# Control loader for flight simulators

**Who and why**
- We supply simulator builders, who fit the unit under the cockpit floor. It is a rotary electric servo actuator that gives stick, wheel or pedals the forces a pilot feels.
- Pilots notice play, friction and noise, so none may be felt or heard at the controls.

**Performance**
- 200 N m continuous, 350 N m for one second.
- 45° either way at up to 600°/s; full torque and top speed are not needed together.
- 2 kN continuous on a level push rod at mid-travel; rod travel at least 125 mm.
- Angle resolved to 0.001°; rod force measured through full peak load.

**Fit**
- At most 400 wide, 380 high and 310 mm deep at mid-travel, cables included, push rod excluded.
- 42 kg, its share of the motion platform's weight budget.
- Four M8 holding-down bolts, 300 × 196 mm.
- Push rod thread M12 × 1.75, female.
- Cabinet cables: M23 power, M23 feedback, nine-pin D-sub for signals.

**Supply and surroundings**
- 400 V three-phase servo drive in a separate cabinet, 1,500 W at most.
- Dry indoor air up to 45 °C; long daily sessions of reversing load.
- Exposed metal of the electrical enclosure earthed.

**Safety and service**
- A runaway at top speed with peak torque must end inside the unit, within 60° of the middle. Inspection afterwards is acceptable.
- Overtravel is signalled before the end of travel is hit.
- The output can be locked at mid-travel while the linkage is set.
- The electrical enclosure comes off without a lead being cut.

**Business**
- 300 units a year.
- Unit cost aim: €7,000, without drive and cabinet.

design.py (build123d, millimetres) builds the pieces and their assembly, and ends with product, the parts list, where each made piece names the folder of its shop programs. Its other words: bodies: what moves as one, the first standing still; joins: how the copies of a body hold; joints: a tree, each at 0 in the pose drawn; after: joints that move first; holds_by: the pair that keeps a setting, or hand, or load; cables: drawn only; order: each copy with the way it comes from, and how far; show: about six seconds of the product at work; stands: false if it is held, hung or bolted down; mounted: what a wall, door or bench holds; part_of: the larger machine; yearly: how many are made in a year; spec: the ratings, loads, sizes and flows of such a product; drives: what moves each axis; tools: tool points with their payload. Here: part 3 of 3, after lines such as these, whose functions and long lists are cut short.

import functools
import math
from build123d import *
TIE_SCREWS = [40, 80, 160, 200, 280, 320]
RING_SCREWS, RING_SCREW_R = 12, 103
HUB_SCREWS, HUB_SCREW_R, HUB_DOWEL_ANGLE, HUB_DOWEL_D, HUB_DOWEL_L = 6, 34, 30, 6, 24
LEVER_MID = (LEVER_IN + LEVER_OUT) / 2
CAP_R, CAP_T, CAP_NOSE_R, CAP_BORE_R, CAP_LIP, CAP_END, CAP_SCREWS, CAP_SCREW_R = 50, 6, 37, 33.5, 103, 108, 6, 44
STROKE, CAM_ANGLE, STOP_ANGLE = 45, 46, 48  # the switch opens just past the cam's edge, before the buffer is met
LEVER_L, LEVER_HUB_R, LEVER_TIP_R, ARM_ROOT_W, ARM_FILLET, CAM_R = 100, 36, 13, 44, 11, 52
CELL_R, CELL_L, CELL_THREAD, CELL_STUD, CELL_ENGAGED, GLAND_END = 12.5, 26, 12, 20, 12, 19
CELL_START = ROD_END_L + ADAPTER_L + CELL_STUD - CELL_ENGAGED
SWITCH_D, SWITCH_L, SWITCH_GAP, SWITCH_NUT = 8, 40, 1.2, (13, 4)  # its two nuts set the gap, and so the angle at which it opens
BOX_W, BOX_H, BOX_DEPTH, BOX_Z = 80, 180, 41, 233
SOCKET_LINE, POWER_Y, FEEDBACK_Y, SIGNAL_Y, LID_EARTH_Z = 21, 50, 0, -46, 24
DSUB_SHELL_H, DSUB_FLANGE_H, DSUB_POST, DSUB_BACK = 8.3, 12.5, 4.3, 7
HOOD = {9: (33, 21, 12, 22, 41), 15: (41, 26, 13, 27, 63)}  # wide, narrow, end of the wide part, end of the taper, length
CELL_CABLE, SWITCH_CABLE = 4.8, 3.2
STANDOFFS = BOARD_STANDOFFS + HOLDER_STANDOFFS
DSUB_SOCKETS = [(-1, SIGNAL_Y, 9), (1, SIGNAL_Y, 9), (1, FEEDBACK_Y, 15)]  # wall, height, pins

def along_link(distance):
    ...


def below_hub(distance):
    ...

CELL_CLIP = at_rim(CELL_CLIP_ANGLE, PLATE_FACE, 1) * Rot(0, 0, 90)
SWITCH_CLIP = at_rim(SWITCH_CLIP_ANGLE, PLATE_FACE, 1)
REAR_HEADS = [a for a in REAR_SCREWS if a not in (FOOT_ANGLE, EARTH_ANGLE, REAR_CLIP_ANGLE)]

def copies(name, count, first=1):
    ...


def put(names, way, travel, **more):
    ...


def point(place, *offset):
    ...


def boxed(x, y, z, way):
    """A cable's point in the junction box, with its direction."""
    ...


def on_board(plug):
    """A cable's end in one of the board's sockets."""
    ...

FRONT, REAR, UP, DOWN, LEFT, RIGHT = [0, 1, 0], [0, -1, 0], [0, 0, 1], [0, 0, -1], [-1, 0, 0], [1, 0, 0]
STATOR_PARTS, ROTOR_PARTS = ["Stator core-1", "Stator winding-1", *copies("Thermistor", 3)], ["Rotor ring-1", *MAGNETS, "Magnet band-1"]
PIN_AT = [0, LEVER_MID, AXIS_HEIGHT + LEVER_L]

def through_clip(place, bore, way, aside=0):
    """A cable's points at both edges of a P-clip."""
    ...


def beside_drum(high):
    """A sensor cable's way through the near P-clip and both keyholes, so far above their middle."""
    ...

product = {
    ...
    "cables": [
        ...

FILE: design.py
        *[{"d": 3, "finish": "grey plastic", "through": [boxed(side * (BOX_W / 2 - DSUB_BACK), y, SOCKET_LINE, (-side, 0, 0)), on_board(plug)]}
          for (side, y, pins), plug in zip(DSUB_SOCKETS, ("J1", "J3", "J2"))],
        {"d": CELL_CABLE, "finish": "black rubber", "through": [
            boxed(BOX_W / 2 + DSUB_POST + HOOD[15][4], FEEDBACK_Y, SOCKET_LINE, (1, 0, 0)), ["frame", [135, -92, 203], DOWN],
            *beside_drum(SWITCH_CABLE / 2), ["frame", [158, 93, 122], UP], *through_clip(CELL_CLIP, CELL_CABLE, UP),
            ["frame", [176, 104, 246], UP], ["frame", [150, 114, 284], [-1, 0.2, 0.6]],  # a free loop for the whole stroke, drawn through fixed points
            ["link", point(along_link(CELL_START), GLAND_END + 15, -2, CELL_L / 2 + 15), LEFT], ["link", point(along_link(CELL_START), GLAND_END, 0, CELL_L / 2), DOWN]]},
        {"d": SWITCH_CABLE, "finish": "black rubber", "through": [
            boxed(BOX_W / 2 + DSUB_POST + HOOD[9][4], SIGNAL_Y, SOCKET_LINE, (1, 0, 0)), ["frame", [130, -97, 194], [1, 0, 0.1]], ["frame", [146, -90, 176], DOWN],
            *beside_drum(-CELL_CABLE / 2), ["frame", [162, 90, 91], [0, -0.2, -1]], *through_clip(SWITCH_CLIP, SWITCH_CABLE, LEFT), ["frame", [30, LEVER_MID - 3, 54], LEFT],
            ["frame", point(below_hub(CAM_R + SWITCH_GAP + SWITCH_L)), UP]]},
    ],
    # A mandrel guides the rotor in against the magnets' pull; it is left out
    "order": [
        {"group": "stator", "steps": [
            {"put": STATOR_PARTS},
            put("Stator pin-1", FRONT, 35)]},
        {"group": "rotor", "steps": [
            {"put": ["Shaft-1"]},
            put("Hub dowel-1", FRONT, 30),
            put("Rotor hub-1", FRONT, 150),
            put(copies("Hub screw", HUB_SCREWS), FRONT, 40),
            put(ROTOR_PARTS, REAR, 120),
            put(copies("Ring screw", RING_SCREWS), FRONT, 60),
            put(["Bearing inner ring-1", "Bearing outer ring-1"], REAR, 45),
            put("Circlip-1", REAR, 25)]},
        {"put": ["Stator housing-1"]},
        put("@stator", FRONT, 115),
        put("Dowel-1", REAR, 15),
        put("Dowel-2", FRONT, 15),
        put("Rear shield-1", REAR, 45),
        put("Wave spring-1", FRONT, 105),
        put("@rotor", FRONT, 125),
        put("Front bell-1", FRONT, 130),
        put(copies("Tie screw", len(TIE_SCREWS)), REAR, 105),
        put("Dowel-3", FRONT, 15),
        {"group": "carrier", "steps": [
            {"put": ["Bearing carrier-1"]},
            put("Rigging boss-1", FRONT, 15)]},
        put("@carrier", FRONT, 95),
        put(copies("Carrier screw", 4), FRONT, 45),
        put(["Bearing inner ring-2", "Bearing outer ring-2"], FRONT, 75),
        put("Locknut-1", FRONT, 60),
        put("Bearing cap-1", FRONT, 60),
        put(copies("Cap screw", CAP_SCREWS), FRONT, 25),
        put(["Encoder body-1", "Encoder hub-1"], REAR, 30),
        put([*copies("Encoder screw", 3), "Encoder hub screw-1"], REAR, 30),
        *[{"group": name, "steps": [
            {"put": [plate]},
            put(f"Keyhole grommet-{k + 1}", out, 10),
            put(foot_name, out, 20),
            put(copies("Foot washer", 2, 4 * k + 1), out, 10),
            put(copies("Foot bolt", 2, 2 * k + 1), out, 25),
            put(copies("Foot nut", 2, 2 * k + 1), inward, 15),
            put(copies("Foot dowel", 2, 2 * k + 1), out, 20)]}
          for k, (name, plate, foot_name, out, inward) in enumerate((("rear side", "Connector plate-1", "Foot-1", REAR, FRONT), ("front side", "Output plate-1", "Foot-2", FRONT, REAR)))],
        put("@rear side", REAR, 30),
        put(["Earth washer-1", "Cable clip-1"], REAR, 15),
        put("Clip washer-1", REAR, 10),
        put([*copies("Rear rim screw", len(REAR_HEADS)), "Clip screw-1", "Rear foot screw-1", "Earth screw-1"], REAR, 35),
        put(copies("Cross bar", 2), FRONT, 145),
        put(copies("Foot washer", 2, 3), REAR, 10),
        put(copies("Bar bolt", 2), REAR, 30),
        put("@front side", FRONT, 95),
        put(["Load cell clip-1", "Switch clip-1", *copies("Foot washer", 2, 7)], FRONT, 15),
        put([*copies("Front rim screw", 9), "Front foot screw-1", *copies("Bar bolt", 2, 3)], FRONT, 30),
        put("Rigging screw-1", FRONT, 65),
        put("Rigging nut-1", REAR, 60),
        put(copies("Stop post", 2), FRONT, 20),
        put(copies("Post screw", 2), FRONT, 85),
        put(copies("Stop buffer", 2), FRONT, 45),
        put(copies("Post circlip", 2), FRONT, 10),
        put("Key-1", UP, 15),
        {"group": "link", "steps": [
            {"put": ["Cell adapter-1"]},
            put(["Rod end-1", "Rod end ball-1"], LEFT, 20),
            {"group": "cell", "steps": [
                {"put": ["Load cell-1"]},
                put("Jam nut-1", LEFT, 25),
                put("Jam nut-2", RIGHT, 25)]},
            put("@cell", RIGHT, 20)]},
        {"group": "lever", "steps": [
            {"put": ["Lever-1"]},
            put("@link", UP, 30),
            put(copies("Pin spacer", 2), UP, 25),
            put("Lever pin-1", FRONT, 50),
            put("Pin washer-1", REAR, 15),
            put("Pin nut-1", REAR, 12)]},
        put("@lever", FRONT, 40),
        put(copies("Clamp screw", 2), LEFT, 60),
        {"group": "switch", "steps": [
            {"put": ["Overtravel switch-1"]},
            put("Switch nut-2", UP, 20),
            put("Switch bracket-1", UP, 20),
            put("Switch nut-1", UP, 12)]},
        put("@switch", FRONT, 60),
        put(copies("Bracket screw", 2), FRONT, 55),
        {"group": "box", "steps": [
            {"put": ["Box-1"]},
            put(copies("Standoff", len(STANDOFFS)), FRONT, 12),
            put(copies("Lid nut", 6), FRONT, 5),
            put(copies("Grommet", 2), REAR, 10),
            put("Dsub 9 socket-1", RIGHT, 12),
            put(["Dsub 9 socket-2", "Dsub 15 socket-1"], LEFT, 12),
            put(copies("Jack post", 2), LEFT, 10),
            put(copies("Jack post", 4, 3), RIGHT, 10),
            put(["M23 power shell-1", "Power insert-1"], LEFT, 20),  # each receptacle comes with its leads crimped in, and these go through the wall first
            put(["M23 shell-1", "Feedback insert-1"], LEFT, 20),
            put(copies("Socket screw", 8), LEFT, 30),
            put(copies("Socket nut", 8), RIGHT, 12),
            {"put": ["Socket bracket-1"], "path": [[-6, 0, 0], [0, -40, 0]]},
            put(copies("Socket bracket screw", 2), REAR, 40),
            put("Motor socket-1", UP, 20),
            put("Signal board-1", REAR, 40),
            put(copies("Board screw", 4), REAR, 40)]},
        put("@box", REAR, 15),
        put([*copies("Box washer", 4), "Earth stud washer-1"], REAR, 45),
        put("Earth lug-1", REAR, 45),
        put([*copies("Box screw", 4), "Earth stud screw-1"], REAR, 50),
        put("Motor plug-1", UP, 15),
        {"group": "lid", "steps": [
            {"put": ["Lid-1"]},
            put("Lid earth washer-1", UP, 10),
            put("Lid earth screw-1", UP, 12),
            put("Earth lug-2", DOWN, 10),
            put("Lid earth nut-1", DOWN, 10)]},
        put("@lid", REAR, 45),
        put(copies("Lid screw", 6), REAR, 12),
        put(["Switch plug-1", "Switch plug bush-1"], RIGHT, 10),
        put(["Load cell plug-1", "Load cell plug bush-1"], RIGHT, 10),
        put(copies("Plug screw", 4), RIGHT, 65),
    ],
    "show": [{"move": {"output": angle, "rod end": -angle}, "seconds": seconds} for angle, seconds in ((STROKE, 1), (-STROKE, 1.6), (STROKE, 1.2), (-25, 0.8), (12, 0.6), (-5, 0.4), (0, 0.4))],
    "spec": {
        "size": [332, 273, 341], "grams": 42000, "volts": 400, "watts": 1500,
        "loads": [{"on": "Lever pin-1", "newtons": 4950, "way": RIGHT, "at": PIN_AT}],  # a level push rod's force, with 350 N m at the end of the stroke
    },
}
